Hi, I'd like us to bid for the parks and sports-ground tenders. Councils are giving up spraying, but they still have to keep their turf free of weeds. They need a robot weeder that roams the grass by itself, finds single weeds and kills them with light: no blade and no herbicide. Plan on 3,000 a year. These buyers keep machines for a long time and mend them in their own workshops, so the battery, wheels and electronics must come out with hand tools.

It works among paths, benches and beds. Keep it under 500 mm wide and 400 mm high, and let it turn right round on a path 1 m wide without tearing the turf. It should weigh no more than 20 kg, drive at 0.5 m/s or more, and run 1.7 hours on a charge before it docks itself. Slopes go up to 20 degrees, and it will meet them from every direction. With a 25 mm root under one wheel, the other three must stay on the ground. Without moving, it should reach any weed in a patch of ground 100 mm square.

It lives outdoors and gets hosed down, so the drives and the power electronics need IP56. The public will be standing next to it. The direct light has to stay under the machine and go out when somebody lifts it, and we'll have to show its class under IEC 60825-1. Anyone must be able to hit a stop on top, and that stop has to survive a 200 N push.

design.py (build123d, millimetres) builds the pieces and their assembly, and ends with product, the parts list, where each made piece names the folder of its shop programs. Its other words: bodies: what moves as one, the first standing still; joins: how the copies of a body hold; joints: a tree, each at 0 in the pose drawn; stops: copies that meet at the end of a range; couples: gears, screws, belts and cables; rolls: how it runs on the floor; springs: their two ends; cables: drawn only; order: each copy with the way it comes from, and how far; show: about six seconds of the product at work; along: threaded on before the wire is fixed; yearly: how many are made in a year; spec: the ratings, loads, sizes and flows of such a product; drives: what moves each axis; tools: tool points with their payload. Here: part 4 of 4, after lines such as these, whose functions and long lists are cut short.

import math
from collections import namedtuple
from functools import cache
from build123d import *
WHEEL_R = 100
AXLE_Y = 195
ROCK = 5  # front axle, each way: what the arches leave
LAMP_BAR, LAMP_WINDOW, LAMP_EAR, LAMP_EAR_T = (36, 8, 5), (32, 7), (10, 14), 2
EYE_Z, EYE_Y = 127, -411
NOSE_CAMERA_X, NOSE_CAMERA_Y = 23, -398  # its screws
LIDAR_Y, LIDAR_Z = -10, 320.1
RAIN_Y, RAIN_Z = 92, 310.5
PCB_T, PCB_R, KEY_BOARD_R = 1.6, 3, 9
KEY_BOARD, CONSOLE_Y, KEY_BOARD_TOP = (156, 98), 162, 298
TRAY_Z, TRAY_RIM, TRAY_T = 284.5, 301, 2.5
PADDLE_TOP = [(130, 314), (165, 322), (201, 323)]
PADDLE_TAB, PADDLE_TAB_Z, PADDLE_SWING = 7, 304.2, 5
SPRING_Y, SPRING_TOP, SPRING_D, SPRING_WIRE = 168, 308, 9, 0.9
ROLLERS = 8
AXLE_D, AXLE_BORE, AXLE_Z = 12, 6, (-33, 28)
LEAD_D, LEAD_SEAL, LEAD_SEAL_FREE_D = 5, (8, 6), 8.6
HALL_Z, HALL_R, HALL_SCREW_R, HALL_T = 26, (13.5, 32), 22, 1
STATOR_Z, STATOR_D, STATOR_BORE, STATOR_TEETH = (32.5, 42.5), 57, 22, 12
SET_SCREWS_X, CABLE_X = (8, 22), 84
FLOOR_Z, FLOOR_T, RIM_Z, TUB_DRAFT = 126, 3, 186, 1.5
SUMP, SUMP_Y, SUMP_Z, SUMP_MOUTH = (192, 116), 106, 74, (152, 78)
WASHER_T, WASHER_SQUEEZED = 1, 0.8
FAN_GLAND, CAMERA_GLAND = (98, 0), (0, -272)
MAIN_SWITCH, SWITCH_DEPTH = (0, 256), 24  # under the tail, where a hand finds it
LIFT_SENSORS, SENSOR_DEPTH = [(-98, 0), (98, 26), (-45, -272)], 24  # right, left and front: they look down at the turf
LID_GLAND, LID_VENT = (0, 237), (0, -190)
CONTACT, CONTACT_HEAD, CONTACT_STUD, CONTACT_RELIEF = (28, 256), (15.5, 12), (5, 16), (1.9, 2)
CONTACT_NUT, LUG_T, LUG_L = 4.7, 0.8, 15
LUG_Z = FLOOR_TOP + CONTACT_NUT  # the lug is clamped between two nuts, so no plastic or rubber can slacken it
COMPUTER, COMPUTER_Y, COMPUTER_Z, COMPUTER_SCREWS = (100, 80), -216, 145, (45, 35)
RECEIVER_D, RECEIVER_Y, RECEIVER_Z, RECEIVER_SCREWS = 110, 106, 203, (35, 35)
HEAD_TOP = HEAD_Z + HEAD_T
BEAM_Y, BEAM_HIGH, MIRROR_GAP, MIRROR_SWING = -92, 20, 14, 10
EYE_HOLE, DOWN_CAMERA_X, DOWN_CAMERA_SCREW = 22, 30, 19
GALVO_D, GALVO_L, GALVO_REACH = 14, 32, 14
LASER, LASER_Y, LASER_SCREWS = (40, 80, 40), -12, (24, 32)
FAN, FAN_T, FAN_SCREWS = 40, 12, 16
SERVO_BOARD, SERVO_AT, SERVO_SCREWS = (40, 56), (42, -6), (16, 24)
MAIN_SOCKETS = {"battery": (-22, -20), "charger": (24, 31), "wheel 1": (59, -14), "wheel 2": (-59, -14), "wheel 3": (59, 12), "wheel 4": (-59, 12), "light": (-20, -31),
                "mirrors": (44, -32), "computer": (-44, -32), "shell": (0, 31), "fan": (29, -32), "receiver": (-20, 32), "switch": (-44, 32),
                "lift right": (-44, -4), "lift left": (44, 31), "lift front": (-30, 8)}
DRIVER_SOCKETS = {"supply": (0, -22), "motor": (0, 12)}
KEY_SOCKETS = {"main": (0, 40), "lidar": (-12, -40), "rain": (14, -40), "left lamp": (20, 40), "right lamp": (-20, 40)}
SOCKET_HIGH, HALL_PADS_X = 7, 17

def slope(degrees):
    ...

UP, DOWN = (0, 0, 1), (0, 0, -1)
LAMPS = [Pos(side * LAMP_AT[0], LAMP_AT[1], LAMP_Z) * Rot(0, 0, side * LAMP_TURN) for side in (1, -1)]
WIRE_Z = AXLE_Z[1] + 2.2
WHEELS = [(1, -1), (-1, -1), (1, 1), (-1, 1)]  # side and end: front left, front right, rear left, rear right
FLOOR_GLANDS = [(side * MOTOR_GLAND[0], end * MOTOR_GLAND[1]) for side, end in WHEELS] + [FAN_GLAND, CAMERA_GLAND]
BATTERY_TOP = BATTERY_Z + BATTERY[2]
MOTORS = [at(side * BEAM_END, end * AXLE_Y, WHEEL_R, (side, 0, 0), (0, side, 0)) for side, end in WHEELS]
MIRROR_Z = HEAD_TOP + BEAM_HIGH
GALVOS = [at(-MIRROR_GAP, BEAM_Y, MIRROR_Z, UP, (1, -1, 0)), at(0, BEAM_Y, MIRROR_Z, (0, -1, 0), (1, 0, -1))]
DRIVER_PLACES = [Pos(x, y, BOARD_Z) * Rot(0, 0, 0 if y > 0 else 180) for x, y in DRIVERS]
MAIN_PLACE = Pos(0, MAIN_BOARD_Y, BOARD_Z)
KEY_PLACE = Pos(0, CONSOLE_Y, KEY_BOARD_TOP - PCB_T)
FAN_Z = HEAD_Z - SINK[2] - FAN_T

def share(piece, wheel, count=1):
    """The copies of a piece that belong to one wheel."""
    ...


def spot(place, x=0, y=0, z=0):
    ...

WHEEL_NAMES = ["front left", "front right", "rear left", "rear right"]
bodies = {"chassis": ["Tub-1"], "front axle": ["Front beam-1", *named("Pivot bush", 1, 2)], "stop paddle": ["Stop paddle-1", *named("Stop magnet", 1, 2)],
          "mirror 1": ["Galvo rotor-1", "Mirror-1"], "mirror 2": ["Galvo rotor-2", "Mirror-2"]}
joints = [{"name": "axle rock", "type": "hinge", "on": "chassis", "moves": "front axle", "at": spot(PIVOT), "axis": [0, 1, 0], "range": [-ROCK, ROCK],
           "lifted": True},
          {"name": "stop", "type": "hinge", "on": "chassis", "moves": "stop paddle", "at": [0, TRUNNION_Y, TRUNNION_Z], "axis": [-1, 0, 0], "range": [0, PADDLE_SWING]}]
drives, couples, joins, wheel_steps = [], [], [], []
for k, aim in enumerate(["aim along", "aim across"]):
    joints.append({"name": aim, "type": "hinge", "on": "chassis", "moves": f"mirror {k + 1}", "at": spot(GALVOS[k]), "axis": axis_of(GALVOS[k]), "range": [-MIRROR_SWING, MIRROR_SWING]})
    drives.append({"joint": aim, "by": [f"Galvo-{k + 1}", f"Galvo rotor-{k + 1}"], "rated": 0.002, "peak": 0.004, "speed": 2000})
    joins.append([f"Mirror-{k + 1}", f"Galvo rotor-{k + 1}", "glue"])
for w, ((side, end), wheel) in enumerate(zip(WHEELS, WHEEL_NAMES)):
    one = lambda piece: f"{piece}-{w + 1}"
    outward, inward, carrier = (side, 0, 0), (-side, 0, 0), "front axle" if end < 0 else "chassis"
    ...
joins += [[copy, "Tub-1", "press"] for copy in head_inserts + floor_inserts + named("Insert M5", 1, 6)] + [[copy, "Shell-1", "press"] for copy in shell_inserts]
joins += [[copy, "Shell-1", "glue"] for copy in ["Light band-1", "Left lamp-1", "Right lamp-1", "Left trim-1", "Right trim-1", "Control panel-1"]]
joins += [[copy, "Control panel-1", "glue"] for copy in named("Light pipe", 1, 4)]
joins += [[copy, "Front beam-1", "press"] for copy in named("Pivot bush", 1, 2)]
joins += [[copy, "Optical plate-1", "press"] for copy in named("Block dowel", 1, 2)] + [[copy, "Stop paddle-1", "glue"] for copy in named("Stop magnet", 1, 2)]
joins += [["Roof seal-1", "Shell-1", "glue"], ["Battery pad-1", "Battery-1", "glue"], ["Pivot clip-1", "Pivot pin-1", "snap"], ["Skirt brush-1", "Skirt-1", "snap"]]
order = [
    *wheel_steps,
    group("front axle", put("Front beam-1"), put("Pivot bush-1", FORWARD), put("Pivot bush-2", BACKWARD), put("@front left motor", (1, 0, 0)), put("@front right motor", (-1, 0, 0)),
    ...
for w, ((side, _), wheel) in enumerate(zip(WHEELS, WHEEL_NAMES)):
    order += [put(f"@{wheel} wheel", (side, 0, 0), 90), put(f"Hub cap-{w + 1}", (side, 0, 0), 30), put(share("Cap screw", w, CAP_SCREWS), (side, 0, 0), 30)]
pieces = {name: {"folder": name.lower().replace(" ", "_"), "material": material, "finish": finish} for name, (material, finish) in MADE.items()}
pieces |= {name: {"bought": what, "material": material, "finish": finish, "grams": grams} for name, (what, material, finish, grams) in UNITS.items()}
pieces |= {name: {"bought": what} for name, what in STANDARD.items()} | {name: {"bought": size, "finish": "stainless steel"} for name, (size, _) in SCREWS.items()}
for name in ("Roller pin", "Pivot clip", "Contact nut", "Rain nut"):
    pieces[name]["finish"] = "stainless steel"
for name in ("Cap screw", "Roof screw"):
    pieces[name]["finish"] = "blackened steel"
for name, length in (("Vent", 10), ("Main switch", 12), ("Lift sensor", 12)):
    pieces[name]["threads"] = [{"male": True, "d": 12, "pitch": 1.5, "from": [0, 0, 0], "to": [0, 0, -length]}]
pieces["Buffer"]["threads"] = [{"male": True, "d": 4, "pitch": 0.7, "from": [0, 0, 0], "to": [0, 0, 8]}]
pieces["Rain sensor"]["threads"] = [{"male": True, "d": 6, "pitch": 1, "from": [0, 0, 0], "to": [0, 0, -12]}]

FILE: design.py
def cable(d, way, rocking=0, finish="black rubber"):
    """A cable along corners, each rounded to a little over three diameters. Its first corners may ride on the front axle."""
    way, through = [Vector(p) for p in way], []
    runs = [(b - a).normalized() for a, b in zip(way, way[1:])]
    tangents = [0, *(3.1 * d * slope(a.get_angle(b) / 2) for a, b in zip(runs, runs[1:])), 0]
    for k, run in enumerate(runs):
        for corner, p in ((k, way[k] + run * tangents[k]), (k + 1, way[k + 1] - run * tangents[k + 1])):
            through.append(["front axle" if corner < rocking else "chassis", [round(v, 2) for v in p], [round(v, 3) for v in run]])
    return {"d": d, "finish": finish, "through": through}


def drop(place, socket, z):
    """From the height z straight into a socket on a board."""
    x, y, top = spot(place, *socket, PCB_T + SOCKET_HIGH)
    return [(x, y, z), (x, y, top)]


def to_main(name, z):
    return drop(MAIN_PLACE, MAIN_SOCKETS[name], z)


def to_keys(name, z):
    x, y, low = spot(KEY_PLACE, *KEY_SOCKETS[name], -SOCKET_HIGH)
    return [(x, y, z), (x, y, low)]


def to_computer(socket, z):
    """From the height z down into one of the computer's sockets, which face the rear."""
    x, y, mouth_z = (socket - 1.5) * 19, COMPUTER_Y + COMPUTER[1] / 2 - 0.5, COMPUTER_Z + 8
    return [(x, y + 14, z), (x, y + 14, mouth_z), (x, y, mouth_z)]


# Rails, all from the main board:
#   FUSED  21.6 V pack (25.2 V full) through a 15 A fuse; the dock charges it at 3 A through the two contacts and a diode
#   DRIVE  FUSED through the 16 A stop relay: four driver boards (each held to 2.5 A by its shunt) and the light source (2.8 A). Either Hall switch under the paddle drops
#          the relay, which then shorts this rail and so brakes the wheels; the controller keeps it down after a stop on either channel, a lift or a tilt, until a key is pressed
#   12 V   3 A step-down: computer 0.9 A, galvanometer driver 1 A, fan 0.2 A, relay coil
#   5 V    3 A step-down: receiver, key board, lidar and both LED bars, 0.7 A in all;  3.3 V for the controller from this
# The key switch under the tail turns both step-downs on; with it off, the relay stays down and the pack still charges
# Each wheel motor: its own driver board, by one 9-core lead (3 x 0.25 mm2 phases, Hall supply, three Hall signals, thermistor) through the hollow axle
# Each galvanometer and its angle sensor: the galvanometer driver.  Both cameras: the computer's USB
# The app, and the garage's corrections for the receiver: the computer's radio card, and from there through the controller
# Lift sensors: 12 V, each from its own socket. An output falls when the turf is more than 130 away. All three go to the controller and through a gate, which any of them shuts,
#   in the light source's lead to the interlock input
# Lidar, rain sensor, LED bars, keys and both stop channels: the key board, and from there the shell's 7-core lead to the main board
# The key board is lacquered watertight, and has sealed switches and plugs
LOOP_Z, LOW_Z, HIGH_Z, ROOF_Z = 66, 176, 190, 268  # the levels at which cables run
SWITCH_LEAD_Z, PACK_LEAD_Z, GALVO_LEAD_Z = 160, 188, 213
LAMP_LEAD = [(92, -300, 205), (50, -220, 240), (28, -100, ROOF_Z + 8)]  # under the bonnet
cables = []
for w, (side, end) in enumerate(WHEELS):
    gland_x, gland_y, rocking = *FLOOR_GLANDS[w], 3 if end < 0 else 0
    cables.append(cable(LEAD_D, [spot(MOTORS[w], z=AXLE_Z[1] - 3), (side * CABLE_X, end * AXLE_Y, WHEEL_R), (side * CABLE_X, end * AXLE_Y, LOOP_Z), (gland_x, gland_y, LOOP_Z), (gland_x, gland_y, LOW_Z - 6),
                            *drop(DRIVER_PLACES[w], DRIVER_SOCKETS["motor"], LOW_Z - 6)], rocking))
    for y, finish, tail in ((0.9, "copper", [(-STATOR_BORE / 2 - 4.8, 0.9, WIRE_Z)]), (-0.9, "grey plastic", [(14, -0.9, WIRE_Z), (HALL_PADS_X, -0.9, HALL_Z + HALL_T)])):
        cables.append(cable(1.4, [spot(MOTORS[w], *p) for p in [(0, y, AXLE_Z[1] - 3), (0, y, WIRE_Z), *tail]], 4 if end < 0 else 0, finish))
    high = LOW_Z + (4 if end < 0 else 10)
    cables.append(cable(4, to_main(f"wheel {w + 1}", high)[::-1] + [(side * 106, 120, high), (side * 106, -120, high)] * (end < 0) + drop(DRIVER_PLACES[w], DRIVER_SOCKETS["supply"], high)))
for side, finish in ((1, "red plastic"), (-1, "black rubber")):
    x, y, (socket_x, socket_y) = side * (CONTACT[0] + LUG_L), CONTACT[1], MAIN_SOCKETS["charger"]
    cables.append(cable(2.5, [(x, y, LUG_Z + 2), (x + side * 9, y, LUG_Z + 2), (x + side * 9, y, LOW_Z - 10), *drop(MAIN_PLACE, (socket_x + 2 * side, socket_y), LOW_Z - 10)], finish=finish))
servo_x, servo_y, servo_top = *SERVO_AT, HEAD_TOP + 18
galvo_ends = [spot(place, z=GALVO_REACH + GALVO_L) for place in GALVOS]
laser_end = (-MIRROR_GAP, LASER_Y + LASER[1] / 2, HEAD_TOP + LASER[2] - 6)
cables += [
    # The pack's lead lies in a loop, so that the pack drops clear of its bay and is unplugged there
    cable(5, [(25, SUMP_Y - 24, BATTERY_TOP), *((x, SUMP_Y + y, PACK_LEAD_Z) for x, y in ((25, -24), (-38, -24), (-38, 34))), *to_main("battery", PACK_LEAD_Z)], finish="red plastic"),
    cable(3, [(*MAIN_SWITCH, FLOOR_Z - WASHER_SQUEEZED + SWITCH_DEPTH), (*MAIN_SWITCH, SWITCH_LEAD_Z), *to_main("switch", SWITCH_LEAD_Z)]),
    cable(4, [laser_end, (laser_end[0], laser_end[1] + 16, laser_end[2]), (-20, SUMP_Y - 38, LOW_Z + 3), *to_main("light", LOW_Z + 3)]),
    cable(3, [(servo_x, servo_y + 18, servo_top), (servo_x, servo_y + 18, LOW_Z + 3), *to_main("mirrors", LOW_Z + 3)]),
    cable(2.5, [galvo_ends[0], (*galvo_ends[0][:2], GALVO_LEAD_Z), (servo_x - 6, servo_y - 18, GALVO_LEAD_Z), (servo_x - 6, servo_y - 18, servo_top)]),
    cable(2.5, [galvo_ends[1], (0, galvo_ends[1][1] - 9, MIRROR_Z), (0, galvo_ends[1][1] - 9, HIGH_Z + 8), (servo_x + 6, servo_y - 18, HIGH_Z + 8), (servo_x + 6, servo_y - 18, servo_top)]),
    cable(4, [*to_main("computer", HIGH_Z - 8)[::-1], (-52, -100, HIGH_Z - 8), *to_computer(0, HIGH_Z - 8)]),
    cable(3, [(DOWN_CAMERA_X, BEAM_Y, HEAD_TOP + 22), (DOWN_CAMERA_X, BEAM_Y, HIGH_Z), *to_computer(2, HIGH_Z)]),
    cable(4, [(0, NOSE_CAMERA_Y + 10, EYE_Z), (0, -350, EYE_Z), (0, -320, LOOP_Z + 18), (*CAMERA_GLAND, LOOP_Z + 18), (*CAMERA_GLAND, LOW_Z + 4), (60, -258, LOW_Z + 4), (60, -190, LOW_Z + 4), *to_computer(3, LOW_Z + 4)]),
    cable(3.5, [(FAN / 2, 0, FAN_Z + 4), (60, 0, FAN_Z + 4), (74, 0, LOOP_Z + 20), (*FAN_GLAND, LOOP_Z + 20), (*FAN_GLAND, HIGH_Z), *to_main("fan", HIGH_Z)]),
    cable(3, [(0, RECEIVER_Y + 15, RECEIVER_Z - 4), (0, RECEIVER_Y + 50, RECEIVER_Z - 4), *to_main("receiver", RECEIVER_Z - 4)]),
    cable(5, [*to_main("shell", ROOF_Z)[::-1], (70, LID_GLAND[1], ROOF_Z), (70, CONSOLE_Y + KEY_SOCKETS["main"][1], ROOF_Z), *to_keys("main", ROOF_Z)]),
    cable(3, [(0, LIDAR_Y, LIDAR_Z), (0, LIDAR_Y, ROOF_Z), *to_keys("lidar", ROOF_Z)]),
    cable(2, [(0, RAIN_Y, RAIN_Z - 12), (0, RAIN_Y, ROOF_Z + 8), *to_keys("rain", ROOF_Z + 8)]),
    *(cable(3, [(*sensor, FLOOR_Z - WASHER_SQUEEZED + SENSOR_DEPTH), (*sensor, HIGH_Z), *to_main(socket, HIGH_Z)]) for sensor, socket in zip(LIFT_SENSORS[:2], ("lift right", "lift left"))),
    # The front sensor's lead rises into the lid's dome, and passes over the others
    cable(3, [(*LIFT_SENSORS[2], FLOOR_Z - WASHER_SQUEEZED + SENSOR_DEPTH), (*LIFT_SENSORS[2], LOW_Z + 2), (-66, -210, LOW_Z + 2), (-75, -150, HIGH_Z + 15), (-75, 100, HIGH_Z + 15),
              *to_main("lift front", HIGH_Z + 15)]),
]
for side, place, socket in zip((1, -1), LAMPS, ("left lamp", "right lamp")):
    cables.append(cable(3.5, [*(spot(place, 0, y, 1.2) for y in (LAMP_BAR[1] / 2, 36)), *((side * x, y, z) for x, y, z in LAMP_LEAD), *to_keys(socket, LAMP_LEAD[-1][2])]))

product = {
    "name": "Light weeder",
    "yearly": 3000,
    "pieces": pieces,
    "bodies": bodies,
    "joins": joins,
    "joints": joints,
    "drives": drives,
    "couples": couples,
    "stops": [{"joint": "axle rock", "at": -ROCK, "between": ["Front beam-1", "Tub-1"]}, {"joint": "axle rock", "at": ROCK, "between": ["Front beam-1", "Tub-1"]},
              {"joint": "stop", "at": 0, "between": ["Stop paddle-1", "Shell-1"]}, {"joint": "stop", "at": PADDLE_SWING, "between": ["Stop paddle-1", "Key board-1"]}],
    "springs": [{"copy": "Paddle spring-1", "from": ["chassis", [0, SPRING_Y, TRAY_Z + TRAY_T]], "to": ["stop paddle", [0, SPRING_Y, SPRING_TOP]]}],
    # Nothing brakes the rollers: across a slope only the turf holds the robot. Along one, the shorted motors let it creep; there is no holding brake
    "rolls": {"along": [0, -1, 0], "wheels": [[f"{wheel} wheel", *share("Roller tread", w, 2 * ROLLERS)] for w, wheel in enumerate(WHEEL_NAMES)]},
    "tools": [{"on": "Mirror-2", "at": spot(GALVOS[1]), "payload_kg": 0}],  # the beam leaves here, and does its work on the ground
    "cables": cables,
    "order": order,
    "show": [{"move": {"roll": 450}, "seconds": 1.8}, {"move": {"aim along": 8, "aim across": -6}, "seconds": 0.4}, {"light": True, "seconds": 0.6},
             {"move": {"aim along": -8, "aim across": 7}, "seconds": 0.5}, {"move": {"roll": 950}, "seconds": 1.8},
             {"move": {"stop": PADDLE_SWING}, "seconds": 0.3}, {"move": {"stop": 0}, "seconds": 0.3}],
    "spec": {"grams": 17400,
             "volts": 21.6, "watts": 150, "run_hours": 1.7, "ip": 56,  # of the tub and the hub motors; the shell only sheds rain
             "loads": [{"on": "Stop paddle-1", "newtons": 200, "way": list(DOWN), "at": [0, *PADDLE_TOP[1]]}]},
}
